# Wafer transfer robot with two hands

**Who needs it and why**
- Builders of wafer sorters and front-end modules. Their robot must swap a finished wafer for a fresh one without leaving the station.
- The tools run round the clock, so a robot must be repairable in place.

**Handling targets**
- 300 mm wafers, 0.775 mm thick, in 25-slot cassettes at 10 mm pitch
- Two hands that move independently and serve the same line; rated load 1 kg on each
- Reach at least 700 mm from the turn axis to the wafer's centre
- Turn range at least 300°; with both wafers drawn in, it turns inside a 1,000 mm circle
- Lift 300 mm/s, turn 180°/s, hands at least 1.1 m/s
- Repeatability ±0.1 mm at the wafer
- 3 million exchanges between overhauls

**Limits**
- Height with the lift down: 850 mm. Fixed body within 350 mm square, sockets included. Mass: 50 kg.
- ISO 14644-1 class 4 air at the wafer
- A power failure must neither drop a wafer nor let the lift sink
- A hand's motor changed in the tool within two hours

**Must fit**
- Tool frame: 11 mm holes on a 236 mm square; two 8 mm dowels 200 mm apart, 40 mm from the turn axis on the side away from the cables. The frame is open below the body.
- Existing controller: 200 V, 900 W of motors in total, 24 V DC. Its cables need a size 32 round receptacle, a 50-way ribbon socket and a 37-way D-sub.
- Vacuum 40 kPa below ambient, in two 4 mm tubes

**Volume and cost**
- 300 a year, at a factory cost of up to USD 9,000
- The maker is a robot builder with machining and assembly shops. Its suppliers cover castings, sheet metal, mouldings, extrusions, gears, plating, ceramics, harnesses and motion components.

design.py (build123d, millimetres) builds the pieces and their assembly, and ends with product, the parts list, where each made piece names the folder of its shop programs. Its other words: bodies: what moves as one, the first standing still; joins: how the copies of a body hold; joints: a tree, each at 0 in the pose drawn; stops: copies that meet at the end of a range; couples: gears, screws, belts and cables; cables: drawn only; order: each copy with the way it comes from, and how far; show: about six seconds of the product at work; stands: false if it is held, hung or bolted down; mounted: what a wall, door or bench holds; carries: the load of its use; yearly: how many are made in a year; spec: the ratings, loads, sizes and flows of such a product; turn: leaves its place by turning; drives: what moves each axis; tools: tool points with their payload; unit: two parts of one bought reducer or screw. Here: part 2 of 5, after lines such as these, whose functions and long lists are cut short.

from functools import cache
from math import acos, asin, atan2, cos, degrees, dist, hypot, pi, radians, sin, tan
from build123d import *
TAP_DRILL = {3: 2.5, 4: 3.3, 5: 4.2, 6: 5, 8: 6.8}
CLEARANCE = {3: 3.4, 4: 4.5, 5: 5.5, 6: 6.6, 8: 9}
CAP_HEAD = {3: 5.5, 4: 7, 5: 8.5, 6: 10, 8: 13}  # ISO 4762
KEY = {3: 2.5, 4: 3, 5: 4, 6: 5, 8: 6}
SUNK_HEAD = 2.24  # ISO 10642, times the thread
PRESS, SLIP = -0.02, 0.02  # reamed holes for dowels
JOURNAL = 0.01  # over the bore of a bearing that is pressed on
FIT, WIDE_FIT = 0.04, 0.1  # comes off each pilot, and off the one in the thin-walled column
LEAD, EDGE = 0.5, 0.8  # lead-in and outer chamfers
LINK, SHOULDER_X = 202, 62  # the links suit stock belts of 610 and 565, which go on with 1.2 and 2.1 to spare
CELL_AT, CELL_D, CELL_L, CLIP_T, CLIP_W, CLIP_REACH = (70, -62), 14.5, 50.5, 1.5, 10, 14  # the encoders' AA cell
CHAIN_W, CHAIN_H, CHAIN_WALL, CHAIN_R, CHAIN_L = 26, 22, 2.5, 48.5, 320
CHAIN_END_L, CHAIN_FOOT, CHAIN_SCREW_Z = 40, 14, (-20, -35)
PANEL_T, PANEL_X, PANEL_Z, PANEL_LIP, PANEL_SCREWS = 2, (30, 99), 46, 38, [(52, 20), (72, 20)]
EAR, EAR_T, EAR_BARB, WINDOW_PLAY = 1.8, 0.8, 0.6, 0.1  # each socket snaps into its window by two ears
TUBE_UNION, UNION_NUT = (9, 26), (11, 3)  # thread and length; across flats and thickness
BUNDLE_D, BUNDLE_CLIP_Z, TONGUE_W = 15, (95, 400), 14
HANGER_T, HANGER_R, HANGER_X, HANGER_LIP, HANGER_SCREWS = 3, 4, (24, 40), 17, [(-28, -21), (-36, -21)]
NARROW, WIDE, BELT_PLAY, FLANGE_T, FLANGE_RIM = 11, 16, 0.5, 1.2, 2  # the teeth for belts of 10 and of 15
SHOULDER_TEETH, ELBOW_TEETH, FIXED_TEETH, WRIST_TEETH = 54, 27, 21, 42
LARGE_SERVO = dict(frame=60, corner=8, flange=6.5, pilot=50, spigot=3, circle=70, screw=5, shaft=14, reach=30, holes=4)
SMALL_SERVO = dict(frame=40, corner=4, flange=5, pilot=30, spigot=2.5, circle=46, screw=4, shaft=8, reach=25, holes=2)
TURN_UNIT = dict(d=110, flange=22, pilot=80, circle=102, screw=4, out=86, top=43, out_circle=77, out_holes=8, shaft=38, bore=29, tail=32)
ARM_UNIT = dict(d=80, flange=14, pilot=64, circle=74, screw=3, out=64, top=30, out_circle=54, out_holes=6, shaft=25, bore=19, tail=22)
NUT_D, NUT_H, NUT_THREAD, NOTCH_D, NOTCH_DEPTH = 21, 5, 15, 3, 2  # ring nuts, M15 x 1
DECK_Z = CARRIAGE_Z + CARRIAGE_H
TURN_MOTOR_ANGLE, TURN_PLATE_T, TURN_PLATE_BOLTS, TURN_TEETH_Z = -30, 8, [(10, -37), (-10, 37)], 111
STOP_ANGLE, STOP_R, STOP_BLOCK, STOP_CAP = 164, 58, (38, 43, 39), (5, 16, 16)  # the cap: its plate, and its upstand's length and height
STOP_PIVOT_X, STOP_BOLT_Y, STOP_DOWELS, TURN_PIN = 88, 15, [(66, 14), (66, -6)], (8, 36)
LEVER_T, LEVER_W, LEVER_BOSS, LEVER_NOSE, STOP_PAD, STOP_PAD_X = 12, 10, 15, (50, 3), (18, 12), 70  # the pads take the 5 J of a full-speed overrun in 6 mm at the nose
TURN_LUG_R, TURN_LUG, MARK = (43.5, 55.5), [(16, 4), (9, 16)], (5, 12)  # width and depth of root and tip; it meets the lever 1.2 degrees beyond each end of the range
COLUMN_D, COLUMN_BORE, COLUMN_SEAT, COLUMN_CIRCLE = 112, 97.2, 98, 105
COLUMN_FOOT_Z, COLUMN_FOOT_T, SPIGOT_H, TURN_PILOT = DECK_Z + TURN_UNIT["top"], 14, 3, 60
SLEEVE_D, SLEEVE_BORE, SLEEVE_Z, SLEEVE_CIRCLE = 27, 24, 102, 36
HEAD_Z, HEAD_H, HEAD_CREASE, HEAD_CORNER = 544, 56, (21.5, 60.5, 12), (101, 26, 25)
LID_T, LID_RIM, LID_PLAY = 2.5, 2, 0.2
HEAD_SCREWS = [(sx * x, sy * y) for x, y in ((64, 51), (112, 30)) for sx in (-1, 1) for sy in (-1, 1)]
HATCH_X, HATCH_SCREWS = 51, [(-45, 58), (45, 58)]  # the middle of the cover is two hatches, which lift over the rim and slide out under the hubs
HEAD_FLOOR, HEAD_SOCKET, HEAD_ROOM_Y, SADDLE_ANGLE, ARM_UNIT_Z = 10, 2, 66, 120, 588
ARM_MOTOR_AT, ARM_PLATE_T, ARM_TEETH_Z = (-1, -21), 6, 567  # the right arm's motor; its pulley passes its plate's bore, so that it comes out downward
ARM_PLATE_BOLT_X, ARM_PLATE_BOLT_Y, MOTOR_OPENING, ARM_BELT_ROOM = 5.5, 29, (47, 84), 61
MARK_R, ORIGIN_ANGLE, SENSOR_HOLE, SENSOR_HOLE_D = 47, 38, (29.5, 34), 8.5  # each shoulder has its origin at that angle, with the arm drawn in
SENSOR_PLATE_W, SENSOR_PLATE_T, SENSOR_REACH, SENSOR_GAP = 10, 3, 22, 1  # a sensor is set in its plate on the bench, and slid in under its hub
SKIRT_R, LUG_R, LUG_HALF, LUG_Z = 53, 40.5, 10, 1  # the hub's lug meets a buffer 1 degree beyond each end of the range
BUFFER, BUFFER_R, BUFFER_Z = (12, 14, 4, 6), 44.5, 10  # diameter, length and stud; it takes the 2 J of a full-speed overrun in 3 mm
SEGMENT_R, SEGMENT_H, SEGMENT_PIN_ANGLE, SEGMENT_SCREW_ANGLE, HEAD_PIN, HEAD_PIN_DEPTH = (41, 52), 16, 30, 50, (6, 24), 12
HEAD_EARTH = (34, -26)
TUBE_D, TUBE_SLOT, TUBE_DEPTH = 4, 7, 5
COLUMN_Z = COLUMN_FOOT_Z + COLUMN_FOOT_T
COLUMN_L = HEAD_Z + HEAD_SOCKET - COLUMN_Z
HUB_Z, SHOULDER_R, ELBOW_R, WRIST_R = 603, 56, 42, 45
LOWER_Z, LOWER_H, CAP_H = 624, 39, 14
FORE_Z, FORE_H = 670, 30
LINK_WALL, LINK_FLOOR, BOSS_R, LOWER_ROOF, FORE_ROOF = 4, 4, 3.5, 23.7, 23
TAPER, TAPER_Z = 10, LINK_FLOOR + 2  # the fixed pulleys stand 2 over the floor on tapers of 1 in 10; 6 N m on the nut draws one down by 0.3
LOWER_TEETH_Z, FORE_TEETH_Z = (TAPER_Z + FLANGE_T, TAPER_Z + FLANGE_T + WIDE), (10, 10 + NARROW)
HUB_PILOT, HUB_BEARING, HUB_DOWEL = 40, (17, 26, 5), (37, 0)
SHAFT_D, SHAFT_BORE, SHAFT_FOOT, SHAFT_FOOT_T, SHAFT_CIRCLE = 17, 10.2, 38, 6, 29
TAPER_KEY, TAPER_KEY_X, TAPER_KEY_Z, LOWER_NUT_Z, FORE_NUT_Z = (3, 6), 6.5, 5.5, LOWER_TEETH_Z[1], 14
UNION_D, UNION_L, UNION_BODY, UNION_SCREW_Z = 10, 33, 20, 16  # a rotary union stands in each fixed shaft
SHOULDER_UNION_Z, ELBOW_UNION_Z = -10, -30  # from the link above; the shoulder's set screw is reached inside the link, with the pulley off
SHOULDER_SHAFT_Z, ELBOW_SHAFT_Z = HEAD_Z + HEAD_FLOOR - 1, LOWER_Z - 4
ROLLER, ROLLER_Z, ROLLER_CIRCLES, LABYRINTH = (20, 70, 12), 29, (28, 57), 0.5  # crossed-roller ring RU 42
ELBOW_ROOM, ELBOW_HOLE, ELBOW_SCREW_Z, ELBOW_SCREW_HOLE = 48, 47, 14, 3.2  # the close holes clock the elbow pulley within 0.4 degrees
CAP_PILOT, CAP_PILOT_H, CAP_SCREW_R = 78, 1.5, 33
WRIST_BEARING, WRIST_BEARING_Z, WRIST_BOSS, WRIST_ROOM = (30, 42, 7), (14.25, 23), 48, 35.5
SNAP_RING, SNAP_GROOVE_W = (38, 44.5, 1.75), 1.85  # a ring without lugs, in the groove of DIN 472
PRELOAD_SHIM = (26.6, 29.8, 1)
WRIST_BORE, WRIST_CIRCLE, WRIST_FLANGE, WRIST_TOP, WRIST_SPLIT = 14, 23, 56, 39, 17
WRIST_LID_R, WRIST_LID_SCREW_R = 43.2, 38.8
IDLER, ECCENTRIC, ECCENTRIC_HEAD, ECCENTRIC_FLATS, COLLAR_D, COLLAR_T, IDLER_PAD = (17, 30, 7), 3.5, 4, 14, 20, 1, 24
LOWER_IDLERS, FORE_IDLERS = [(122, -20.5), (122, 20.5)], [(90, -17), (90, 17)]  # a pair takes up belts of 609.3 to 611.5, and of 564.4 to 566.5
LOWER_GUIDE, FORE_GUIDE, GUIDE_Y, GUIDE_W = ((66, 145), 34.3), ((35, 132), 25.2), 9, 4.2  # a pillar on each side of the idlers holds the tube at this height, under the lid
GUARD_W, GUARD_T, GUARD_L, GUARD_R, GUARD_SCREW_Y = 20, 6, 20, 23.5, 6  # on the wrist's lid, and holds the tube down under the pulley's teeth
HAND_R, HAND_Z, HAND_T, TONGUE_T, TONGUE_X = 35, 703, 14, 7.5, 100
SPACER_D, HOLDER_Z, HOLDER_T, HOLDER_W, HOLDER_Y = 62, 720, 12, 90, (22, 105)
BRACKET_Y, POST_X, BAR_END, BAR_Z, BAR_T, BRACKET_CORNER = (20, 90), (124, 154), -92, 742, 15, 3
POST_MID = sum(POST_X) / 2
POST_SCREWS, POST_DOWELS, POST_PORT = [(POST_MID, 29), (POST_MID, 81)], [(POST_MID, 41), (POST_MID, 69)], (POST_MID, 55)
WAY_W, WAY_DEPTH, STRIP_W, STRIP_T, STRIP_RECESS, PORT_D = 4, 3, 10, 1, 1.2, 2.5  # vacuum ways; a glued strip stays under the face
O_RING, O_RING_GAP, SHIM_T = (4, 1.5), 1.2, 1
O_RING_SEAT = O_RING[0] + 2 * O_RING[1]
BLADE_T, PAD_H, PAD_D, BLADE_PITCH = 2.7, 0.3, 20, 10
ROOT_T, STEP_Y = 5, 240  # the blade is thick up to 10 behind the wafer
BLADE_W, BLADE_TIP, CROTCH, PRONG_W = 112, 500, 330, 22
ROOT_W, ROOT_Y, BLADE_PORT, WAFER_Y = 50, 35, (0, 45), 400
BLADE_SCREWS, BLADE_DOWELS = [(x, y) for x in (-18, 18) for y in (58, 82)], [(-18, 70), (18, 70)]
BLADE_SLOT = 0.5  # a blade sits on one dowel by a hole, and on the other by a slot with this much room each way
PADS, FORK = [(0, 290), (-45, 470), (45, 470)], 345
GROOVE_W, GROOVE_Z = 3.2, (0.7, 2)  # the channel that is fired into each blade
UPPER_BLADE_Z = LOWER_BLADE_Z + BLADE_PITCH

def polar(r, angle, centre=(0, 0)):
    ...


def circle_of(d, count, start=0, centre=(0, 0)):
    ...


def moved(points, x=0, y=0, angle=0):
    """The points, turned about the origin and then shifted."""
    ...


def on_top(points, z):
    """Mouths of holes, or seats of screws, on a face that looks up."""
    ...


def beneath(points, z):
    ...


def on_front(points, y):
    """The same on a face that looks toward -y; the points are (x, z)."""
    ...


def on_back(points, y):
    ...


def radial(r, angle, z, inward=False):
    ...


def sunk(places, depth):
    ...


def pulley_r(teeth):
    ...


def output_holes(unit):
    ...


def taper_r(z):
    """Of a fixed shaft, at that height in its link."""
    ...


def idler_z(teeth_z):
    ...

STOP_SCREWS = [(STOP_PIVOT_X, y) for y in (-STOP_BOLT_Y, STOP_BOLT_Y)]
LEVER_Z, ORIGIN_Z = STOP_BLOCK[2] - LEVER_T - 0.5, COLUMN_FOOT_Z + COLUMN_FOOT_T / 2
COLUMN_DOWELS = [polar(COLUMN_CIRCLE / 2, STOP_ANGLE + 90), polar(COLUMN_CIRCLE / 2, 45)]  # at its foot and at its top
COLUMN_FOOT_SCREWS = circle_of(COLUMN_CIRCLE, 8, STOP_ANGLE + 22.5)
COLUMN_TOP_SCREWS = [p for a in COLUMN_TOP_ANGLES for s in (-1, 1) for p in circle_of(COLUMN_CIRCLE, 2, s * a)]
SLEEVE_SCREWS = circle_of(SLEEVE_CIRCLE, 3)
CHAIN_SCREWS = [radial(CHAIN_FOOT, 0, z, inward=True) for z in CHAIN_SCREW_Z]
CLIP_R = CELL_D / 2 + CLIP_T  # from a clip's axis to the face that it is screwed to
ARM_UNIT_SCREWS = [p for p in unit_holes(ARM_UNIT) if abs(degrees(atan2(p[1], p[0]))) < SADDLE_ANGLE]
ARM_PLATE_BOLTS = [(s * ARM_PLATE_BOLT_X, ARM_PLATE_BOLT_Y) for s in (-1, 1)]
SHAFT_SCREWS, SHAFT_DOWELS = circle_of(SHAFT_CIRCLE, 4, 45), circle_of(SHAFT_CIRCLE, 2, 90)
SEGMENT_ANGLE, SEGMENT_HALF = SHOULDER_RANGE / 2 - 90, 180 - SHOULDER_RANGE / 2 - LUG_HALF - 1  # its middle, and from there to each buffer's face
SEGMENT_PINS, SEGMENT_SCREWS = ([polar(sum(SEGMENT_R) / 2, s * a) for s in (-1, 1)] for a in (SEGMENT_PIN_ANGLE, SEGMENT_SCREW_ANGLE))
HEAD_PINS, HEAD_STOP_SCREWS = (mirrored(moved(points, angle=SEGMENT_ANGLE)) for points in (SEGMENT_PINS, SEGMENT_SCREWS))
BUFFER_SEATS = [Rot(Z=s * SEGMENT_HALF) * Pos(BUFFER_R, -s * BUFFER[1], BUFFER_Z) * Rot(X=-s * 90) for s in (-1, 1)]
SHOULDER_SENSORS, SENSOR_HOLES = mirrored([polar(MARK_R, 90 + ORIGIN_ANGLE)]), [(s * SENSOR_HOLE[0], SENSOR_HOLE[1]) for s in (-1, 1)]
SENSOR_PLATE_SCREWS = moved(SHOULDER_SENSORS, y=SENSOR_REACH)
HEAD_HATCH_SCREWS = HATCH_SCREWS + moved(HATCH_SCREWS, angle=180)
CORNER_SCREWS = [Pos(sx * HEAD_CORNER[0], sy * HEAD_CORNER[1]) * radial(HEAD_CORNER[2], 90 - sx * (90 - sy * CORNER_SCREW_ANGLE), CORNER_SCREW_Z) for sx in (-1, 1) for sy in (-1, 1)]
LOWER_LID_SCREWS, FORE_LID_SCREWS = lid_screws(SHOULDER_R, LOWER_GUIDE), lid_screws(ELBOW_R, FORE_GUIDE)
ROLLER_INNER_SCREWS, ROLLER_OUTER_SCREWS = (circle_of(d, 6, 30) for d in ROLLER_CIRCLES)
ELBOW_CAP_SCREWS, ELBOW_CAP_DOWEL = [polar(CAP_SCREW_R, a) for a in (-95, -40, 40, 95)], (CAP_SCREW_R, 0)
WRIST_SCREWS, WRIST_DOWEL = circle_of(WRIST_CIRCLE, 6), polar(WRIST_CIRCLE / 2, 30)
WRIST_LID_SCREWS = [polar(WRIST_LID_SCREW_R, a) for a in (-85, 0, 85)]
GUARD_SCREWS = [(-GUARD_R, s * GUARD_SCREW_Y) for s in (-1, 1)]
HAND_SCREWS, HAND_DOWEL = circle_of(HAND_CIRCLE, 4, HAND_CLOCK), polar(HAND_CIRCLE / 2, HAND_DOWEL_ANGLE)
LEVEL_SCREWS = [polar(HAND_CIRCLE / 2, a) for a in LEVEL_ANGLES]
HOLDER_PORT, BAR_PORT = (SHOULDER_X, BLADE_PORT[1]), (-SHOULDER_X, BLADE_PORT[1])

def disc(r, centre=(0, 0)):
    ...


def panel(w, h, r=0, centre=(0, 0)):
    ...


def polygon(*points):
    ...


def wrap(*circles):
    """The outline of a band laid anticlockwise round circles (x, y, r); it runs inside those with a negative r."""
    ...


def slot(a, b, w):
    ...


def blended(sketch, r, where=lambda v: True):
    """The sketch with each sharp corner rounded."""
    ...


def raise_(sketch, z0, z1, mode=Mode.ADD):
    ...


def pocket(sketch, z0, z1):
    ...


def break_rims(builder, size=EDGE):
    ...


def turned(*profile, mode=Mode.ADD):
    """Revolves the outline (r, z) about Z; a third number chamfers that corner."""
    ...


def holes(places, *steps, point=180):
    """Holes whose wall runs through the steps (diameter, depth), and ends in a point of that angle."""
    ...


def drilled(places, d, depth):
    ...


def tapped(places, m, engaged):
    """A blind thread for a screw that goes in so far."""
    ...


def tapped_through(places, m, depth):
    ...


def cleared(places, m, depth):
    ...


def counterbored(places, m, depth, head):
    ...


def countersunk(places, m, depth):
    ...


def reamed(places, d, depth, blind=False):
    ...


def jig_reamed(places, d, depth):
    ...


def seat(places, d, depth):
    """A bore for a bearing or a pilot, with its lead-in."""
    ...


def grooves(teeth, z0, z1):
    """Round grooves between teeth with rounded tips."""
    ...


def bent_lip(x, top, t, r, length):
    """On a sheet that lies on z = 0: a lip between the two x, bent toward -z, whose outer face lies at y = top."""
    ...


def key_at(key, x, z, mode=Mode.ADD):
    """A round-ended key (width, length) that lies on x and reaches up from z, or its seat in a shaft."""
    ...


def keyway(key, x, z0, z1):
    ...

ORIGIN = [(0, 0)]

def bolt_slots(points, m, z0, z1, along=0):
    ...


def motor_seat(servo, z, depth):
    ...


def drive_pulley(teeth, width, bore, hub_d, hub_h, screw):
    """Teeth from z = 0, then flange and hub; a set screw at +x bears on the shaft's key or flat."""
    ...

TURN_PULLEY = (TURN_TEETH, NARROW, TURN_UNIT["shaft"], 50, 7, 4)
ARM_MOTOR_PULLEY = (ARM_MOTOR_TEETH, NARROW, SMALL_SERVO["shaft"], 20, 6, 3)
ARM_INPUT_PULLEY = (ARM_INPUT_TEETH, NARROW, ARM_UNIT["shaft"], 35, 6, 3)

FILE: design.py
def make_turn_pulley():
    with BuildPart() as p:
        drive_pulley(*TURN_PULLEY)
    return p.part


def make_arm_motor_pulley():
    with BuildPart() as p:
        drive_pulley(*ARM_MOTOR_PULLEY)
    return p.part


def make_arm_input_pulley():
    with BuildPart() as p:
        drive_pulley(*ARM_INPUT_PULLEY)
    return p.part


def make_turn_motor_plate():
    servo = LARGE_SERVO
    with BuildPart() as p:
        plan = panel(servo["frame"], servo["frame"], servo["corner"])
        for x, y in TURN_PLATE_BOLTS:
            plan += panel(14, 30, 5, (x, y * 29 / 37))
        raise_(blended(plan, 4.5), 0, TURN_PLATE_T)
        motor_seat(servo, TURN_PLATE_T, TURN_PLATE_T)
        bolt_slots(TURN_PLATE_BOLTS, 5, 0, TURN_PLATE_T)
    return p.part


def make_arm_motor_plate():
    """Lies on the face that takes the belt's side; the motor's pilot enters from z = ARM_PLATE_T."""
    servo = SMALL_SERVO
    with BuildPart() as p:
        raise_(blended(panel(servo["frame"], servo["frame"], 2) + panel(2 * ARM_PLATE_BOLT_X + 12, 24, 4, (0, ARM_PLATE_BOLT_Y - 6)), 4.2), 0, ARM_PLATE_T)
        motor_seat(servo, ARM_PLATE_T, ARM_PLATE_T)
        bolt_slots(ARM_PLATE_BOLTS, 4, 0, ARM_PLATE_T)
    return p.part


STOP_PLAN = (*STOP_BLOCK[:2], 1, (STOP_R + STOP_BLOCK[0] / 2, 0))
STOP_PIN_Z = STOP_BLOCK[2] + STOP_CAP[0] - TURN_PIN[1]


def make_stop_block():
    """Holds the turn stop's lever between its two pads; x is the distance from the turn axis."""
    height, (length, thick) = STOP_BLOCK[2], STOP_PAD
    with BuildPart() as p:
        raise_(panel(*STOP_PLAN), 0, height)
        pads = panel(length + 2, LEVER_W + 2 * thick, 2.2, (STOP_PAD_X, 0))
        pocket(pads + panel(length, 26, 0, (STOP_R, 0)) + panel(2 * length, LEVER_BOSS + 2, 0, (STOP_PIVOT_X, 0)), LEVER_Z, height)
        cleared(on_top(STOP_SCREWS, height), 6, height)
        reamed(on_top([(STOP_PIVOT_X, 0)], LEVER_Z), TURN_PIN[0] + PRESS, LEVER_Z - STOP_PIN_Z, blind=True)
        reamed(beneath(STOP_DOWELS, 0), 8 + SLIP, 12.5, blind=True)
    return p.part


def make_stop_lever():
    """The column's lug meets its nose from either side, and swings it into a pad."""
    (x, r), neck = LEVER_NOSE, (STOP_PAD_X - STOP_PAD[0] / 2, 0, LEVER_W / 2)
    with BuildPart() as p:
        raise_(blended(wrap((x, 0, r), neck, (STOP_PIVOT_X, 0, LEVER_W / 2), neck) + disc(LEVER_BOSS / 2, (STOP_PIVOT_X, 0)), 4.2), 0, LEVER_T)
        reamed(on_top([(STOP_PIVOT_X, 0)], LEVER_T), TURN_PIN[0] + SLIP, LEVER_T)
    return p.part


def make_stop_cap():
    """Shuts lever and pads in, and carries the turn axis's origin sensor."""
    plate, length, height = STOP_CAP
    with BuildPart() as p:
        raise_(panel(*STOP_PLAN), 0, height)
        pocket(panel(STOP_BLOCK[0], 2 * STOP_BLOCK[1], 0, (STOP_R + length + STOP_BLOCK[0] / 2, 0)), plate, height)
        cleared(on_top(STOP_SCREWS, plate), 6, plate)
        reamed(on_top([(STOP_PIVOT_X, 0)], plate), TURN_PIN[0] + SLIP, plate)
        tapped_through([radial(STOP_R + length, 0, ORIGIN_Z - DECK_Z - STOP_BLOCK[2])], 5, length)
    return p.part


def make_column_foot():
    top, r = COLUMN_FOOT_T + SPIGOT_H, (COLUMN_SEAT - WIDE_FIT) / 2
    with BuildPart() as p:
        turned((TURN_PILOT / 2, 0, LEAD), (COLUMN_D / 2, 0, LEAD), (COLUMN_D / 2, COLUMN_FOOT_T, LEAD), (r, COLUMN_FOOT_T), (r, top, LEAD),
               (SLEEVE_D / 2, top, LEAD), (SLEEVE_D / 2, SPIGOT_H + 0.5), (TURN_PILOT / 2, SPIGOT_H + 0.5))
        counterbored(on_top(output_holes(TURN_UNIT), top), 4, top, 4)
        cleared(beneath(COLUMN_FOOT_SCREWS, 0), 4, COLUMN_FOOT_T)
        tapped(on_top(SLEEVE_SCREWS, top), 3, 5)
        for width, depth in TURN_LUG:
            raise_((disc(TURN_LUG_R[1]) - disc(TURN_LUG_R[0])) & Rot(Z=STOP_ANGLE) * panel(COLUMN_D, width, 0, (-COLUMN_D / 2, 0)), -depth, 0)
        jig_reamed(on_top(COLUMN_DOWELS[:1], COLUMN_FOOT_T), 3 + PRESS, 5)
        jig_reamed([radial(COLUMN_D / 2, STOP_ANGLE, ORIGIN_Z - COLUMN_FOOT_Z)], MARK[0] + PRESS, MARK[1] + 0.2)
    return p.part


SLEEVE_L = COLUMN_Z + SPIGOT_H - SLEEVE_Z


def make_sleeve():
    """Keeps the cables off the turn reducer's input shaft; hangs from z = 0."""
    r, flange = (SLEEVE_D - FIT) / 2, SLEEVE_CIRCLE / 2 + 4
    with BuildPart() as p:
        turned((SLEEVE_BORE / 2, -SLEEVE_L, LEAD), (r, -SLEEVE_L, 0.3), (r, 0), (flange, 0), (flange, 3, LEAD), (SLEEVE_BORE / 2, 3, 1))
        cleared(on_top(SLEEVE_SCREWS, 3), 3, 3)
    return p.part


def make_column():
    r = (COLUMN_D - FIT) / 2
    with BuildPart() as p:
        turned((COLUMN_SEAT / 2, 0, LEAD), (r, 0, LEAD), (r, COLUMN_L, LEAD), (COLUMN_BORE / 2, COLUMN_L), (COLUMN_BORE / 2, SPIGOT_H + 1), (COLUMN_SEAT / 2, SPIGOT_H + 1))
        tapped(beneath(COLUMN_FOOT_SCREWS, 0), 4, 6)
        tapped(on_top(COLUMN_TOP_SCREWS, COLUMN_L), 4, 12)
        jig_reamed(beneath(COLUMN_DOWELS[:1], 0), 3 + SLIP, 5.5)
        jig_reamed(on_top(COLUMN_DOWELS[1:], COLUMN_L), 3 + PRESS, 5)
    return p.part


def head_plan(inset=0):
    (x, y, r), (crease_x, crease_y, crease_r) = HEAD_CORNER, HEAD_CREASE
    right = [(crease_x, -crease_y, crease_r - inset), (x, -y, r - inset), (x, y, r - inset), (crease_x, crease_y, crease_r - inset)]
    return wrap(*right, *((-a, -b, c) for a, b, c in right))


def both_shoulders(points):
    """The right shoulder's points, and the left one's, half a turn on."""
    return moved(points, -SHOULDER_X, 0, 180) + moved(points, SHOULDER_X)


ARM_PLATE_SCREWS = [p for half in (180, 0) for p in moved(moved(ARM_PLATE_BOLTS, *ARM_MOTOR_AT, 180), angle=half)]


def make_head():
    lid, saddle, foot = HEAD_H - LID_T, ARM_UNIT_Z - HEAD_Z, SHOULDER_SHAFT_Z - HEAD_Z
    x = SHOULDER_X + HEAD_ROOM_Y / tan(radians(SADDLE_ANGLE))
    shoulders, (ledge_x, ledge_y), rim = both_shoulders(ORIGIN), SENSOR_PLATE_SCREWS[1], SENSOR_PLATE_W / 2 + 0.1
    with BuildPart() as p:
        raise_(head_plan(), 0, HEAD_H)
        break_rims(p)
        pocket(head_plan(LID_RIM), lid, HEAD_H)
        pocket(blended(polygon((SHOULDER_X, 0), (x, HEAD_ROOM_Y), (-x, HEAD_ROOM_Y), (-SHOULDER_X, 0), (-x, -HEAD_ROOM_Y), (x, -HEAD_ROOM_Y)), 8.5), HEAD_FLOOR, lid)
        pocket(panel(2 * (ledge_x + rim), SENSOR_REACH + 2 * rim, 3.2, (0, ledge_y - SENSOR_REACH / 2)), lid - SENSOR_PLATE_T, lid)  # a ledge for each sensor's plate
        drilled(on_top(shoulders, lid), ARM_UNIT["d"] + 2, lid - saddle)
        seat(on_top(shoulders, saddle), ARM_UNIT["pilot"], saddle - HEAD_FLOOR)
        pocket(slot(*shoulders, ARM_BELT_ROOM), HEAD_FLOOR, saddle)
        drilled(on_top(shoulders, HEAD_FLOOR), SHAFT_FOOT, HEAD_FLOOR - foot)
        seat(beneath(ORIGIN, 0), COLUMN_D, HEAD_SOCKET)
        pocket(panel(*MOTOR_OPENING, 4.5), 0, HEAD_FLOOR)  # the motors hang through here
        pocket(slot((-38, 0), (38, 0), TUBE_SLOT), 0, HEAD_FLOOR)
        pocket(slot((-SHOULDER_X, 0), (SHOULDER_X, 0), TUBE_SLOT), foot - TUBE_DEPTH, HEAD_FLOOR)
        cleared(on_top(COLUMN_TOP_SCREWS, HEAD_FLOOR), 4, HEAD_FLOOR - HEAD_SOCKET)
        reamed(beneath(COLUMN_DOWELS[1:], HEAD_SOCKET), 3 + SLIP, 5.5, blind=True)
        drilled(on_top(SENSOR_HOLES, HEAD_FLOOR), SENSOR_HOLE_D, HEAD_FLOOR - HEAD_SOCKET)
        tapped_through(on_top(ARM_PLATE_SCREWS + [HEAD_EARTH], HEAD_FLOOR), 4, HEAD_FLOOR - HEAD_SOCKET)
        tapped_through(on_top(HANGER_SCREWS, HEAD_FLOOR), 3, HEAD_FLOOR - HEAD_SOCKET)
        tapped(on_top(SENSOR_PLATE_SCREWS, lid - SENSOR_PLATE_T), 3, 5)
        tapped(on_top(both_shoulders(SHAFT_SCREWS), foot), 3, 4)
        reamed(on_top(both_shoulders(SHAFT_DOWELS), foot), 5 + PRESS, SHAFT_FOOT_T, blind=True)
        tapped(on_top(both_shoulders(ARM_UNIT_SCREWS), saddle), 3, 6)
        tapped(on_top(HEAD_SCREWS + HEAD_HATCH_SCREWS, lid), 3, 5.5)
        tapped(on_top(HEAD_STOP_SCREWS, lid), 4, 11)
        reamed(on_top(HEAD_PINS, lid), HEAD_PIN[0] + PRESS, HEAD_PIN_DEPTH, blind=True)
        tapped(CORNER_SCREWS, 3, 6)
    return p.part


def cover_plan():
    return head_plan(LID_RIM + LID_PLAY) - [disc((ARM_UNIT["d"] + 1) / 2, at) for at in both_shoulders(ORIGIN)]


def make_head_cover():
    """The right one; its holes suit the pins and screws of either stop segment, so that the left one is the same."""
    stops = moved(SEGMENT_PINS + SEGMENT_SCREWS[:1], SHOULDER_X, 0, SEGMENT_ANGLE)
    with BuildPart() as p:
        raise_(blended(cover_plan() & panel(100, 200, 0, (HATCH_X + LID_PLAY + 50, 0)), 1), 0, LID_T)
        countersunk(on_top([at for at in HEAD_SCREWS if at[0] > 0], LID_T), 3, LID_T)
        cleared(on_top([(x, s * y) for x, y in stops for s in (-1, 1)], LID_T), HEAD_PIN[0], LID_T)
    return p.part


def make_head_hatch():
    """Its notches pass the shoulders' sensors as it slides out."""
    with BuildPart() as p:
        plan = cover_plan() & panel(2 * HATCH_X, 100, 0, (0, LID_PLAY / 2 + 50))
        raise_(blended(plan - [slot((x, y), (x, y / 2), 6) for x, y in SHOULDER_SENSORS], 0.5), 0, LID_T)
        countersunk(on_top(HATCH_SCREWS, LID_T), 3, LID_T)
    return p.part


def make_sensor_plate():
    with BuildPart() as p:
        raise_(slot((0, 0), (0, SENSOR_REACH), SENSOR_PLATE_W), 0, SENSOR_PLATE_T)
        tapped_through(on_top(ORIGIN, SENSOR_PLATE_T), 5, SENSOR_PLATE_T)
        countersunk(on_top([(0, SENSOR_REACH)], SENSOR_PLATE_T), 3, SENSOR_PLATE_T)
    return p.part


HANGER_TOP = HEAD_Z + HEAD_SOCKET - BUNDLE_CLIP_Z[1]
HANGER_BEND_Z = HANGER_TOP - HANGER_T - HANGER_R


def hanger_face(top):
    (near, far), tip, half = HANGER_X, CLIP_REACH - TONGUE_W / 2, TONGUE_W / 2
    face = polygon((tip, -half), (far, -half), (far, top), (near, top), (near, half), (tip, half))
    return blended(face, 3, lambda v: v.Y != top) - disc(CLEARANCE[4] / 2, (CLIP_REACH, 0))

def make_hanger():
    """Reaches down from the head, past the motors, to the bundle's upper clip at y = 0; its x runs against the robot's."""
    with BuildPart() as p:
        raise_(hanger_face(HANGER_BEND_Z), 0, HANGER_T)
        bent_lip(HANGER_X, HANGER_TOP, HANGER_T, HANGER_R, HANGER_LIP)
        cleared(on_back([(-x, y + CLIP_R + HANGER_T) for x, y in HANGER_SCREWS], HANGER_TOP), 3, HANGER_T)
    return p.part


def make_stop_segment():
    """Stands under a hub, round the reducer, with a buffer on each end."""
    _, length, m, stud = BUFFER
    with BuildPart() as p:
        plan = disc(SEGMENT_R[1]) - disc(SEGMENT_R[0])
        for s in (-1, 1):
            plan -= Rot(Z=s * SEGMENT_HALF) * panel(4 * SKIRT_R, 2 * SKIRT_R, 0, (0, s * (SKIRT_R - length)))
        raise_(plan, 0, SEGMENT_H)
        counterbored(on_top(SEGMENT_SCREWS, SEGMENT_H), 4, SEGMENT_H, 4.5)
        reamed(on_top(SEGMENT_PINS, SEGMENT_H), HEAD_PIN[0] + SLIP, SEGMENT_H)
        tapped(BUFFER_SEATS, m, stud)
    return p.part


# ================================================================ arms: +x runs along each link
def fixed_shaft(link_z, nut_z, union_z):
    """A hollow shaft that holds a pulley still inside the link whose underside is at link_z; the vacuum runs through it, by a rotary union."""
    r, bore, nut, top = (SHAFT_D + JOURNAL) / 2, SHAFT_BORE / 2, link_z + nut_z, link_z + nut_z + NUT_H + 0.5
    turned((bore, 0, 4), ((SHAFT_FOOT - FIT) / 2, 0, 0.3), ((SHAFT_FOOT - FIT) / 2, SHAFT_FOOT_T, 0.3), (r, SHAFT_FOOT_T), (r, link_z + TAPER_Z), (taper_r(nut_z - 2), nut - 2),
           (NUT_THREAD / 2 - 0.7, nut - 2), (NUT_THREAD / 2 - 0.7, nut), (NUT_THREAD / 2, nut), (NUT_THREAD / 2, top, 0.6), (bore, top, 0.9))
    key_at(TAPER_KEY, TAPER_KEY_X, link_z + TAPER_KEY_Z, Mode.SUBTRACT)
    tapped_through([radial(r, 90, link_z + union_z + UNION_SCREW_Z)], 3, r)
    cleared(on_top(SHAFT_SCREWS, SHAFT_FOOT_T), 3, SHAFT_FOOT_T)
    reamed(beneath(SHAFT_DOWELS, 0), 5 + SLIP, SHAFT_FOOT_T)


def hexagon(across_flats):
    return polygon(*circle_of(across_flats / cos(pi / 6), 6))


SHOULDER_SHAFT, ELBOW_SHAFT = (LOWER_Z - SHOULDER_SHAFT_Z, LOWER_NUT_Z), (FORE_Z - ELBOW_SHAFT_Z, FORE_NUT_Z)


def make_shoulder_shaft():
    with BuildPart() as p:
        fixed_shaft(*SHOULDER_SHAFT, SHOULDER_UNION_Z)
    return p.part


def make_elbow_shaft():
    with BuildPart() as p:
        fixed_shaft(*ELBOW_SHAFT, ELBOW_UNION_Z)
    return p.part


def flanged_below(teeth, low, top):
    r = pulley_r(teeth)
    return [(r + FLANGE_RIM, low - FLANGE_T), (r + FLANGE_RIM, low), (r, low), (r, top)]


def make_shoulder_pulley():
    """The link's six screws are reached through it."""
    low, top = LOWER_TEETH_Z
    with BuildPart() as p:
        turned((taper_r(low - FLANGE_T), low - FLANGE_T, 0.3), *flanged_below(SHOULDER_TEETH, low, top), (taper_r(top), top))
        grooves(SHOULDER_TEETH, low, top)
        keyway(TAPER_KEY, TAPER_KEY_X, 0, top)
        drilled(on_top(moved(output_holes(ARM_UNIT), angle=-90), top), 10, top)
    return p.part


def make_fixed_pulley():
    (low, top), hub, recess = FORE_TEETH_Z, 13, (NUT_D + 1) / 2
    with BuildPart() as p:
        turned((taper_r(TAPER_Z), TAPER_Z, 0.3), (hub, TAPER_Z, 0.3), (hub, low - FLANGE_T), *flanged_below(FIXED_TEETH, low, top), (recess, top, 0.3), (recess, FORE_NUT_Z), (taper_r(FORE_NUT_Z), FORE_NUT_Z))
        grooves(FIXED_TEETH, low, top)
        keyway(TAPER_KEY, TAPER_KEY_X, 0, top)
    return p.part


def make_ring_nut():
    """A tube spanner turns it by its notches."""
    with BuildPart() as p:
        turned((NUT_THREAD / 2, 0), (NUT_D / 2, 0, LEAD), (NUT_D / 2, NUT_H, LEAD), (NUT_THREAD / 2, NUT_H))
        drilled(on_top(circle_of(NUT_D, 4), NUT_H), NOTCH_D, NOTCH_DEPTH)
    return p.part


HUB_DECK = ARM_UNIT_Z + ARM_UNIT["top"] - HUB_Z
HUB_ROOM = HUB_DECK - 1.5


def make_hub():
    """Its skirt covers the sealed reducer and the stops; the lug inside it carries the origin mark."""
    top, out, pilot, (_, d, w) = LOWER_Z - HUB_Z, ARM_UNIT["out"] / 2, (HUB_PILOT - FIT) / 2, HUB_BEARING
    with BuildPart() as p:
        turned((SKIRT_R, 0, LEAD), (SHOULDER_R, 0, EDGE), (SHOULDER_R, top, LEAD), (pilot, top), (pilot, top + 2, LEAD), (d / 2, top + 2, 0.3), (d / 2, top + 2 - w),
               (d / 2 - 1.2, top + 2 - w), (d / 2 - 1.2, HUB_DECK), (out, HUB_DECK), (out, HUB_ROOM, LEAD), (SKIRT_R, HUB_ROOM))
        lug = polygon((0, 0), *(polar(2 * SKIRT_R, 180 + s * LUG_HALF) for s in (-1, 1))) - disc(LUG_R)
        room = blended(disc(SKIRT_R) - lug, 3.2, lambda v: hypot(v.X, v.Y) > MARK_R)
        raise_((disc(SKIRT_R + 1) - room) & panel(SKIRT_R, SKIRT_R, 0, (-SKIRT_R, 0)), LUG_Z, HUB_ROOM)
        cleared(on_top(output_holes(ARM_UNIT), top), 4, top - HUB_DECK)
        reamed(on_top([HUB_DOWEL], top), 4 + PRESS, top - HUB_ROOM)
        reamed(beneath([(-MARK_R, 0)], LUG_Z), MARK[0] + PRESS, MARK[1] - LUG_Z, blind=True)
    return p.part


def link_plan(r0, r1, inset=0):
    return wrap((0, 0, r0 - inset), (LINK, 0, r1 - inset))


def link_opening(r0, r1, inset, roof_r, short):
    """The link's plan, up to the roof over its far axis."""
    return link_plan(r0, r1, inset) - disc(roof_r, (LINK, 0)) - panel(100, 200, 0, (LINK - short + 50, 0))


LOWER_OPENING, FORE_OPENING = (SHOULDER_R, ELBOW_R, CAP_PILOT / 2 - 1, 12), (ELBOW_R, WRIST_R, WRIST_BOSS / 2 + 6, -6)


def lid_plan(opening, play=0):
    r0, r1, roof, short = opening
    return blended(link_opening(r0, r1, LID_RIM + play, roof - 1 + play, short + 8 + play), 3.2 - play)


def link_body(builder, opening, height, screws, idlers, teeth_z, guide):
    """A billet, pocketed from above, with a recessed lid and bosses for its screws. Inside the belt stand a pad for the idlers and two pillars that guide the tube."""
    (r0, r1, roof, short), (pillars, tube_z) = opening, guide
    raise_(link_plan(r0, r1), 0, height)
    break_rims(builder)
    pocket(lid_plan(opening), height - LID_T, height)
    room = blended(link_opening(r0, r1, LINK_WALL, roof, short + 11) - [disc(BOSS_R, at) for at in screws if at[0] not in pillars], 4.2)
    room -= [slot((x, -GUIDE_Y), (x, GUIDE_Y), 2 * BOSS_R) for x in pillars]
    bolts, pad_z = moved(idlers, ECCENTRIC), idler_z(teeth_z) - COLLAR_T
    pad = wrap((*bolts[0], IDLER_PAD / 2), *((pillars[1], s * GUIDE_Y, BOSS_R + 1) for s in (-1, 1)), (*bolts[1], IDLER_PAD / 2))
    pocket(room, pad_z, height)
    pocket(room - pad, LINK_FLOOR, pad_z)
    for x in pillars:
        pocket(panel(3 * BOSS_R, GUIDE_W, 0, (x, 0)), tube_z - GUIDE_W / 2, height)
    tapped(on_top(screws, height - LID_T), 3, 5.5)
    tapped_through(on_top(bolts, pad_z), 4, pad_z)


def make_lower_link():
    elbow, cap_z = [(LINK, 0)], CAP_PILOT_H + 0.5
    with BuildPart() as p:
        link_body(p, LOWER_OPENING, LOWER_H, LOWER_LID_SCREWS, LOWER_IDLERS, LOWER_TEETH_Z, LOWER_GUIDE)
        seat(beneath(ORIGIN, 0), HUB_PILOT, LINK_FLOOR)
        countersunk(on_top(output_holes(ARM_UNIT), LINK_FLOOR), 4, LINK_FLOOR)
        reamed(on_top([HUB_DOWEL], LINK_FLOOR), 4 + SLIP, LINK_FLOOR)
        seat(beneath(elbow, 0), CAP_PILOT, cap_z)
        pocket(wrap((LINK, 0, ELBOW_ROOM / 2), *((*polar(CAP_PILOT / 2 - 3.5, 180 + 24 * k, elbow[0]), 5) for k in range(-2, 3))), 0, LOWER_ROOF)
        seat(on_top(elbow, LOWER_H), ROLLER[1], LOWER_H - ROLLER_Z)
        pocket(disc(ELBOW_HOLE / 2, elbow[0]), LOWER_ROOF, ROLLER_Z)
        tapped(on_top(moved(ROLLER_OUTER_SCREWS, LINK), ROLLER_Z), 3, 7.3)
        tapped(beneath(moved(ELBOW_CAP_SCREWS, LINK), cap_z), 4, 8.5)
        reamed(beneath(moved([ELBOW_CAP_DOWEL], LINK), cap_z), 4 + SLIP, 5.5, blind=True)
    return p.part


def make_forearm():
    wrist, (_, d, w), low = [(LINK, 0)], WRIST_BEARING, WRIST_BEARING_Z[0]
    with BuildPart() as p:
        link_body(p, FORE_OPENING, FORE_H, FORE_LID_SCREWS, FORE_IDLERS, FORE_TEETH_Z, FORE_GUIDE)
        seat(beneath(ORIGIN, 0), ROLLER[0], LINK_FLOOR)
        countersunk(on_top(ROLLER_INNER_SCREWS, LINK_FLOOR), 3, LINK_FLOOR)
        pocket(disc(WRIST_LID_R, wrist[0]), 0, LID_T)
        pocket(disc(WRIST_ROOM, wrist[0]), 0, low)
        pocket(slot(wrist[0], (LINK - WRIST_LID_R + LID_PLAY + GUIDE_W, 0), 2 * GUIDE_W), 0, LINK_FLOOR)  # the tube comes down to the lid here
        pocket(disc(WRIST_ROOM, wrist[0]) - disc(WRIST_BOSS / 2, wrist[0]), low, FORE_ROOF)
        seat(beneath(wrist, low) + on_top(wrist, FORE_H), d, (FORE_H - low) / 2)
        pocket(disc(SNAP_RING[1] / 2, wrist[0]), low + w, low + w + SNAP_GROOVE_W)
        tapped(beneath(moved(WRIST_LID_SCREWS, LINK), LID_T), 3, 5.5)
    return p.part


def make_lower_lid():
    with BuildPart() as p:
        raise_(lid_plan(LOWER_OPENING, LID_PLAY), 0, LID_T)
        countersunk(on_top(LOWER_LID_SCREWS, LID_T), 3, LID_T)
    return p.part


def make_forearm_lid():
    with BuildPart() as p:
        raise_(lid_plan(FORE_OPENING, LID_PLAY), 0, LID_T)
        countersunk(on_top(FORE_LID_SCREWS, LID_T), 3, LID_T)
    return p.part


def make_wrist_lid():
    with BuildPart() as p:
        raise_(disc(WRIST_LID_R - LID_PLAY), 0, LID_T)
        countersunk(beneath(WRIST_LID_SCREWS + GUARD_SCREWS, 0), 3, LID_T)
    return p.part


def make_tube_guard():
    """The tube runs along z; the face at y = 0 lies on the wrist's lid."""
    with BuildPart() as p:
        raise_(panel(GUARD_W, GUARD_T, 0, (0, GUARD_T / 2)), -GUARD_L / 2, GUARD_L / 2)
        pocket(panel(GUIDE_W, 2 * GUIDE_W), -GUARD_L / 2, GUARD_L / 2)
        tapped_through(on_front([(y, 0) for _, y in GUARD_SCREWS], 0), 3, GUARD_T)
    return p.part


def make_elbow_cap():
    """Hangs from z = 0, the link's underside; the vacuum tube dips through its groove into the fixed shaft."""
    r, top, foot = (CAP_PILOT - FIT) / 2, CAP_PILOT_H + 0.5, ELBOW_SHAFT_Z - LOWER_Z
    with BuildPart() as p:
        turned((0, -CAP_H), (ELBOW_R, -CAP_H, EDGE), (ELBOW_R, 0, LEAD), (r, 0), (r, top, LEAD), (SHAFT_FOOT / 2, top, LEAD), (SHAFT_FOOT / 2, foot), (0, foot))
        pocket(slot((0, 0), (-32, 0), TUBE_SLOT), foot - TUBE_DEPTH, top)
        tapped(on_top(SHAFT_SCREWS, foot), 3, 6)
        reamed(on_top(SHAFT_DOWELS, foot), 5 + PRESS, SHAFT_FOOT_T, blind=True)
        reamed(on_top([ELBOW_CAP_DOWEL], top), 4 + PRESS, 5, blind=True)
        counterbored(beneath(ELBOW_CAP_SCREWS, -CAP_H), 4, CAP_H + top, 4.5)
    return p.part


def make_elbow_pulley():
    """Screwed to the roller ring's tapped inner ring from below, as the forearm is from above."""
    r, (low, top), pilot = pulley_r(ELBOW_TEETH), LOWER_TEETH_Z, (ROLLER[0] - FIT) / 2
    with BuildPart() as p:
        turned((9, low, LEAD), (r, low), (r, top), (r + FLANGE_RIM, top), (r + FLANGE_RIM, top + FLANGE_T), (20.4, top + FLANGE_T), (20.4, ROLLER_Z, 0.3), (pilot, ROLLER_Z),
               (pilot, ROLLER_Z + 3, 0.3), (9, ROLLER_Z + 3))
        grooves(ELBOW_TEETH, low, top)
        holes(beneath(ROLLER_INNER_SCREWS, low), (6, 0), (6, ELBOW_SCREW_Z - low), (ELBOW_SCREW_HOLE, ELBOW_SCREW_Z - low), (ELBOW_SCREW_HOLE, ROLLER_Z - low))
    return p.part


DISC_H, DISC_SKIRT = FORE_Z - LOWER_Z - ROLLER_Z - ROLLER[2], LOWER_H + LABYRINTH - ROLLER_Z - ROLLER[2]


def make_elbow_disc():
    """Stands on the roller ring's inner ring; its skirt reaches down round the outer ring, and makes a labyrinth with it and the link."""
    pilot, skirt = (ROLLER[0] - FIT) / 2, ROLLER[1] / 2 + LABYRINTH
    with BuildPart() as p:
        turned((9, -3), (pilot, -3, 0.3), (pilot, 0), (20, 0), (20, LABYRINTH), (skirt, LABYRINTH), (skirt, DISC_SKIRT), (skirt + 2, DISC_SKIRT, 0.3), (skirt + 2, DISC_H, LEAD),
               (pilot, DISC_H), (pilot, DISC_H + 2, 0.3), (9, DISC_H + 2))
        cleared(on_top(ROLLER_INNER_SCREWS, DISC_H), 3, DISC_H)
    return p.part


def make_wrist_pulley():
    """A cup round the forearm's bearing boss; its hub preloads the two bearings, and its bore is flared for the tube."""
    r, (base, top), (d, _, _), low = pulley_r(WRIST_TEETH), FORE_TEETH_Z, WRIST_BEARING, WRIST_BEARING_Z[0]
    cup = WRIST_BOSS / 2 + 0.7
    with BuildPart() as p:
        turned((WRIST_BORE / 2, base, 2), (r, base), (r, top), (r + FLANGE_RIM, top), (r + FLANGE_RIM, top + FLANGE_T), (cup, top + FLANGE_T), (cup, low - 1),
               (d / 2 + 1.6, low - 1), (d / 2 + 1.6, low), ((d - FIT) / 2, low), ((d - FIT) / 2, WRIST_SPLIT, 0.3), (WRIST_BORE / 2, WRIST_SPLIT))
        grooves(WRIST_TEETH, base, top)
        tapped_through(on_top(WRIST_SCREWS, WRIST_SPLIT), 3, WRIST_SPLIT - base)
        reamed(on_top([WRIST_DOWEL], WRIST_SPLIT), 3 + SLIP, WRIST_SPLIT - base)
    return p.part


def make_wrist_shaft():
    r, flange, end = WRIST_BEARING[0] / 2, (WRIST_FLANGE - FIT) / 2, WRIST_SPLIT + PRELOAD_SHIM[2]
    with BuildPart() as p:
        turned((WRIST_BORE / 2, end), (r, end, LEAD), (r, FORE_H), (r + 1.6, FORE_H), (r + 1.6, FORE_H + 0.5), (flange, FORE_H + 0.5, 0.3), (flange, WRIST_TOP, LEAD), (WRIST_BORE / 2, WRIST_TOP, LEAD))
        holes(on_top(WRIST_SCREWS, WRIST_TOP), (6, 0), (6, 3.5), (CLEARANCE[3], 3.5), (CLEARANCE[3], WRIST_TOP - end))
        tapped_through(on_top(HAND_SCREWS, WRIST_TOP), 4, WRIST_TOP - FORE_H - 0.5)
        reamed(on_top([HAND_DOWEL], WRIST_TOP), 3 + PRESS, 5, blind=True)
        jig_reamed(beneath([WRIST_DOWEL], end), 3 + PRESS, 5)
    return p.part


def make_preload_shim():
    """Lies between the wrist's shaft and pulley, and is lapped at assembly until the bearings have their preload."""
    bore, d, t = PRELOAD_SHIM
    with BuildPart() as p:
        raise_(disc(d / 2) - disc(bore / 2), 0, t)
    return p.part


ECCENTRIC_H = 2 * IDLER[2] + ECCENTRIC_HEAD


def make_eccentric():
    """Carries two bearings inside the belt, and is turned by its flats. A pair turned outward tensions the belt; one in and one out times the arm."""
    r = (IDLER[0] + JOURNAL) / 2
    with BuildPart() as p:
        turned((0, -COLLAR_T), (COLLAR_D / 2, -COLLAR_T), (COLLAR_D / 2, 0), (r, 0), (r, ECCENTRIC_H, 0.3), (0, ECCENTRIC_H))
        pocket(disc(COLLAR_D) - panel(2 * COLLAR_D, ECCENTRIC_FLATS), 2 * IDLER[2] + 0.5, ECCENTRIC_H)
        counterbored(on_top([(ECCENTRIC, 0)], ECCENTRIC_H), 4, ECCENTRIC_H + COLLAR_T, 4.5)
    return p.part


# ================================================================ hands
WRIST_SOCKET = FORE_Z + WRIST_TOP - HAND_Z
SPACER_PILOT = 3


def channel(a, b, z):
    """A vacuum way in the face at z, with a recess for the strip that closes it."""
    pocket(slot(a, b, STRIP_W + 0.2), z - STRIP_RECESS, z)
    pocket(slot(a, b, WAY_W), z - WAY_DEPTH, z)


def o_ring_seats(places, depth, gap=O_RING_GAP):
    holes(places, (O_RING_SEAT, 0), (O_RING_SEAT, gap), (PORT_D, gap), (PORT_D, depth))


def wrist_mount(top, socket):
    seat(beneath(ORIGIN, 0), WRIST_FLANGE, socket)
    countersunk(on_top(HAND_SCREWS, top), 4, top - socket)
    tapped_through(beneath(ORIGIN, socket), 5, top - socket - STRIP_RECESS)
    tapped_through(on_top(LEVEL_SCREWS, top), 4, top - socket)
    reamed(on_top([HAND_DOWEL], top), 3 + SLIP, top - socket)


def make_wrist_spacer():
    top, pilot = HOLDER_Z - HAND_Z, (WRIST_FLANGE - FIT) / 2
    with BuildPart() as p:
        turned((WRIST_FLANGE / 2, 0, LEAD), (SPACER_D / 2, 0, EDGE), (SPACER_D / 2, top, LEAD), (pilot, top), (pilot, top + SPACER_PILOT, LEAD),
               (WRIST_BORE / 2, top + SPACER_PILOT, LEAD), (WRIST_BORE / 2, WRIST_SOCKET), (WRIST_FLANGE / 2, WRIST_SOCKET))
        cleared(on_top(HAND_SCREWS, top + SPACER_PILOT), 4, top + SPACER_PILOT - WRIST_SOCKET)
        reamed(on_top([HAND_DOWEL], top + SPACER_PILOT), 3 + SLIP, top + SPACER_PILOT - WRIST_SOCKET)
    return p.part


def make_holder():
    r, (rear, front) = BRACKET_CORNER, HOLDER_Y
    left, right = SHOULDER_X - HOLDER_W / 2, SHOULDER_X + HOLDER_W / 2
    with BuildPart() as p:
        raise_(wrap((0, 0, HAND_R), (right - 18, rear - 10, -10), (right - r, rear + r, r), (right - r, front - r, r), (left + r, front - r, r)), 0, HOLDER_T)
        break_rims(p, LEAD)
        channel((0, 0), HOLDER_PORT, HOLDER_T)
        wrist_mount(HOLDER_T, SPACER_PILOT)
        tapped(on_top(moved(BLADE_SCREWS, SHOULDER_X), HOLDER_T), 3, 4.5)
        reamed(on_top(moved(BLADE_DOWELS, SHOULDER_X), HOLDER_T), 3 + PRESS, 4.5, blind=True)
    return p.part


def make_hand_plate():
    r, (rear, front) = BRACKET_CORNER, BRACKET_Y
    with BuildPart() as p:
        raise_(wrap((0, 0, HAND_R), (TONGUE_X + 1, rear - 10, -10), (POST_X[1] - r, rear + r, r), (POST_X[1] - r, front - r, r), (TONGUE_X - 20, front - 20, 20)), 0, HAND_T)
        chamfer(p.edges().group_by(Axis.Z)[-1], LEAD)
        pocket(panel(100, 200, 0, (TONGUE_X + 50, 0)), 0, HAND_T - TONGUE_T)
        channel((0, 0), POST_PORT, HAND_T)
        wrist_mount(HAND_T, WRIST_SOCKET)
        tapped_through(on_top(POST_SCREWS, HAND_T), 5, TONGUE_T)
        reamed(on_top(POST_DOWELS, HAND_T), 4 + SLIP, TONGUE_T)
    return p.part


POST_H = BAR_Z - HAND_Z - HAND_T


def make_bracket_post():
    with BuildPart() as p:
        raise_(panel(POST_X[1] - POST_X[0], BRACKET_Y[1] - BRACKET_Y[0], BRACKET_CORNER, (POST_MID, sum(BRACKET_Y) / 2)), 0, POST_H)
        break_rims(p, LEAD)
        cleared(on_top(POST_SCREWS, POST_H), 5, POST_H)
        reamed(on_top(POST_DOWELS, POST_H), 4 + PRESS, POST_H)
        o_ring_seats(on_top([POST_PORT], POST_H), POST_H / 2)
        o_ring_seats(beneath([POST_PORT], 0), POST_H / 2, O_RING_GAP + STRIP_T - STRIP_RECESS)
    return p.part


BLADE_SEAT = UPPER_BLADE_Z + ROOT_T - BAR_Z


def make_bar():
    with BuildPart() as p:
        raise_(panel(POST_X[1] - BAR_END, BRACKET_Y[1] - BRACKET_Y[0], BRACKET_CORNER, ((POST_X[1] + BAR_END) / 2, sum(BRACKET_Y) / 2)), 0, BAR_T)
        break_rims(p, LEAD)
        pocket(panel(ROOT_W + 1, 100, 4.5, (-SHOULDER_X, ROOT_Y + 49.5)), 0, BLADE_SEAT)
        channel(POST_PORT, BAR_PORT, BAR_T)
        drilled(beneath([POST_PORT], 0), PORT_D, BAR_T - STRIP_RECESS)
        o_ring_seats(beneath([BAR_PORT], BLADE_SEAT), BAR_T - BLADE_SEAT - STRIP_RECESS)
        counterbored(on_top(POST_SCREWS, BAR_T), 5, BAR_T, 6.5)
        reamed(beneath(POST_DOWELS, 0), 4 + SLIP, 6, blind=True)
        tapped(beneath(moved(BLADE_SCREWS, -SHOULDER_X), BLADE_SEAT), 3, 5)
        reamed(beneath(moved(BLADE_DOWELS, -SHOULDER_X), BLADE_SEAT), 3 + PRESS, 5.5, blind=True)
    return p.part


def strip(a, b, port):
    raise_(slot(a, b, STRIP_W), 0, STRIP_T)
    if port:
        drilled(on_top([b], STRIP_T), PORT_D, STRIP_T)


def make_holder_strip():
    with BuildPart() as p:
        strip((0, 0), HOLDER_PORT, True)
    return p.part


def make_hand_strip():
    with BuildPart() as p:
        strip((0, 0), POST_PORT, True)
    return p.part


def make_bar_strip():
    with BuildPart() as p:
        strip(POST_PORT, BAR_PORT, False)
    return p.part


def make_shim():
    """Sets the blades' pitch, and is the groove of the lower one's O-ring."""
    with BuildPart() as p:
        raise_(panel(ROOT_W, 60, 5, (0, ROOT_Y + 30)), 0, SHIM_T)
        drilled(on_top([BLADE_PORT], SHIM_T), O_RING_SEAT, SHIM_T)
        cleared(on_top(BLADE_SCREWS + BLADE_DOWELS, SHIM_T), 3, SHIM_T)
    return p.part


# ================================================================ bought parts
def blade_ways(w):
    """From the port to the three pads."""
    ways = slot(BLADE_PORT, PADS[0], w)
    for x, y in PADS[1:]:
        ways += slot(PADS[0], (x, FORK), w) + slot((x, FORK), (x, y), w)
    return ways


def blade(upper):
    """A vacuum end effector of static-dissipative alumina, earthed by its screws; its tip sags 0.3 with a wafer and 1.2 with the rated load."""
    half = [(ROOT_W / 2, ROOT_Y), (ROOT_W / 2, 115), (BLADE_W / 2, 230), (BLADE_W / 2, BLADE_TIP), (BLADE_W / 2 - PRONG_W, BLADE_TIP), (BLADE_W / 2 - PRONG_W, CROTCH + 35), (8, CROTCH)]
    raise_(blended(polygon(*half, *((-x, y) for x, y in reversed(half))), 8), 0, ROOT_T)
    pocket(panel(2 * BLADE_W, BLADE_TIP, 0, (0, STEP_Y + BLADE_TIP / 2)), BLADE_T, ROOT_T)
    for at in PADS:
        raise_(disc(PAD_D / 2, at) - disc(PAD_D / 2 - 2, at), BLADE_T, BLADE_T + PAD_H)
    pocket(blade_ways(GROOVE_W), *GROOVE_Z)
    drilled(on_top(PADS, ROOT_T), 2, ROOT_T - GROOVE_Z[0])
    drilled(on_top([BLADE_PORT], ROOT_T if upper else GROOVE_Z[1]), 2, ROOT_T - GROOVE_Z[0])
    countersunk(beneath(BLADE_SCREWS, 0) if upper else on_top(BLADE_SCREWS, ROOT_T), 3, ROOT_T)
    drilled(on_top(BLADE_DOWELS[:1], ROOT_T), 3 + SLIP, ROOT_T)
    pocket(slot(*circle_of(2 * BLADE_SLOT, 2, 0, BLADE_DOWELS[1]), 3 + SLIP), 0, ROOT_T)


def make_lower_blade():
    with BuildPart() as p:
        blade(upper=False)
    return p.part


def make_upper_blade():
    with BuildPart() as p:
        blade(upper=True)
    return p.part


@cache
def make_screw(standard, m, length):
    r, tip = m / 2, 0.1 * m
    shank = [(0, -length), (r, -length, tip)]
    with BuildPart() as p:
        if standard == "ISO4762":
            turned(*shank, (r, 0), (CAP_HEAD[m] / 2, 0), (CAP_HEAD[m] / 2, m, tip), (0, m))
            pocket(hexagon(KEY[m]), 0.45 * m, m)
        elif standard == "ISO10642":
            turned(*shank, (r, r - SUNK_HEAD * r), (SUNK_HEAD * r, 0), (0, 0))
            pocket(hexagon(KEY[m] - 0.5), -0.44 * m, 0)
        elif standard == "ISO7380":
            turned(*shank, (r, 0), (0.95 * m, 0), (0.95 * m, 0.08 * m), (0.86 * m, 0.22 * m), (0.66 * m, 0.42 * m), (0.39 * m, 0.55 * m), (0, 0.55 * m))
            pocket(hexagon(KEY[m] - 0.5), 0.2 * m, m)
        else:
            turned(*shank, (r, 0), (0, 0))
            pocket(hexagon(r), -2, 0)
    return p.part


@cache
def make_dowel(d, length):
    with BuildPart() as p:
        turned((0, 0), (d / 2, 0, d / 10), (d / 2, length, d / 10), (0, length))
    return p.part


@cache
def make_ring(bore, d, height):
    with BuildPart() as p:
        raise_(disc(d / 2) - disc(bore / 2), 0, height)
    return p.part


WASHER = {4: (4.3, 9, 0.8), 5: (5.3, 10, 1), 6: (6.4, 12, 1.6)}  # ISO 7089


def make_earth_lug():
    bore, d, t = WASHER[4]
    with BuildPart() as p:
        raise_(disc(d / 2) + panel(4, 14, 0, (0, -7)) - disc(bore / 2), 0, t)
        raise_(panel(4, 7, 0, (0, -10.5)), 0, 4)
    return p.part


def make_snap_ring():
    bore, d, t = SNAP_RING
    with BuildPart() as p:
        raise_(disc(d / 2) - disc(bore / 2) - panel(d, 10, 0, (d / 2, 0)), 0, t)
    return p.part


def make_nut(m, across_flats, height):
    with BuildPart() as p:
        raise_(hexagon(across_flats) - disc(m / 2), 0, height)
    return p.part


def make_key(key):
    with BuildPart() as p:
        key_at(key, 0, 0)
    return p.part


def make_jack_screw():
    """Holds a socket to the panel, and takes the lock screw of the cable's plug."""
    with BuildPart() as p:
        raise_(hexagon(5), 0, 5)
        raise_(disc(1.5), -5, 0)
        drilled(on_top(ORIGIN, 5), TAP_DRILL[3], 4)
    return p.part


def make_cell():
    with BuildPart() as p:
        raise_(disc(CELL_D / 2), -CELL_L / 2, CELL_L / 2)
    return p.part


def make_clip():
    """A P-clip, about the axis of what it grips; its foot lies toward +x."""
    with BuildPart() as p:
        raise_(disc(CLIP_R) + panel(2 * CLIP_T, CLIP_REACH + 5, 0, (CLIP_R - CLIP_T, (CLIP_REACH + 5) / 2)) - disc(CELL_D / 2 - 0.1), -CLIP_W / 2, CLIP_W / 2)
        cleared([Pos(CLIP_R, CLIP_REACH) * Rot(Y=90)], 4, 2 * CLIP_T)
    return p.part


def make_chain_end():
    """The energy chain's end bracket, from its pin at z = 0; the lines are tied to its comb."""
    floor = CHAIN_H / 2 - CHAIN_WALL
    with BuildPart() as p:
        raise_(panel(CHAIN_H, CHAIN_W), -CHAIN_END_L, 0)
        raise_(panel(CHAIN_FOOT, 16, 0, (CHAIN_FOOT / 2, 0)), -CHAIN_END_L, CHAIN_SCREW_Z[0] + 6)
        pocket(panel(2 * floor, CHAIN_W - 2 * CHAIN_WALL), -CHAIN_END_L, 0)
        pocket(panel(CHAIN_H, CHAIN_W - 2 * CHAIN_WALL, 0, (-CHAIN_H / 2, 0)), -CHAIN_END_L, -8)
        countersunk(sunk(CHAIN_SCREWS, floor - CHAIN_FOOT), 4, CHAIN_FOOT - floor)
    return p.part


def plug_nose(size, play=0):
    """One corner is cut off, which keys it."""
    w, h = (size[k] / 2 - 1 + play for k in "wh")
    return polygon((-w, -h), (w, -h), (w, h - 1.5), (w - 1.5, h), (-w, h))

def make_panel_socket(size):
    """Pushed into its window from +z, until its ears snap out behind the panel at z = 0."""
    w, h, tail, mouth = size["w"] / 2, size["h"], size["tail"], PANEL_T + size["mouth"]
    ear = [(w, -tail), (w + EAR, -tail), (w + EAR, -3), (w + EAR + EAR_BARB, -0.1), (w + EAR - EAR_T, -0.1), (w + EAR - EAR_T, 1 - tail), (w, 1 - tail)]
    with BuildPart() as p:
        raise_(panel(2 * w, h), -tail, mouth)
        raise_(panel(2 * (w + EAR), h), 0.3, PANEL_T)
        raise_(panel(2 * (w + EAR) + 2, h), PANEL_T, PANEL_T + 1)
        for s in (-1, 1):
            extrude(Plane.XZ * polygon(*[(s * x, z) for x, z in ear][::s]), 2, both=True)
        pocket(plug_nose(size, 0.1), PANEL_T + 1, mouth)
    return p.part


def make_panel_plug(size):
    """In its socket, with the latch on top."""
    mouth = PANEL_T + size["mouth"]
    with BuildPart() as p:
        raise_(panel(size["w"], size["h"]), mouth, mouth + size["plug"])
        raise_(plug_nose(size), PANEL_T + 1, mouth)
        raise_(panel(4, 2, 0, (0, size["h"] / 2 + 1)), mouth - 4, mouth + 5)
    return p.part


def make_tube_union():
    """A push-in union; its collar lies on the panel, and its nut at z = 0."""
    (d, length), (flats, collar) = TUBE_UNION, UNION_NUT
    low, top = (PANEL_T - length) / 2, (PANEL_T + length) / 2
    with BuildPart() as p:
        turned((TUBE_D / 2, low), (d / 2, low, LEAD), (d / 2, top, LEAD), (TUBE_D / 2, top), (TUBE_D / 2, PANEL_T), (PORT_D / 2, PANEL_T), (PORT_D / 2, 0), (TUBE_D / 2, 0))
        raise_(hexagon(flats) - disc(d / 2 - LEAD), PANEL_T, PANEL_T + collar)
    return p.part


def make_stop_pad():
    """Drawn 0.2 into the lever, which it presses on."""
    length, thick = STOP_PAD
    with BuildPart() as p:
        raise_(panel(length, thick + 0.2, 2), 0, LEVER_T)
    return p.part


def make_o_ring():
    with BuildPart() as p:
        Torus((O_RING[0] + O_RING[1]) / 2, O_RING[1] / 2)
    return p.part
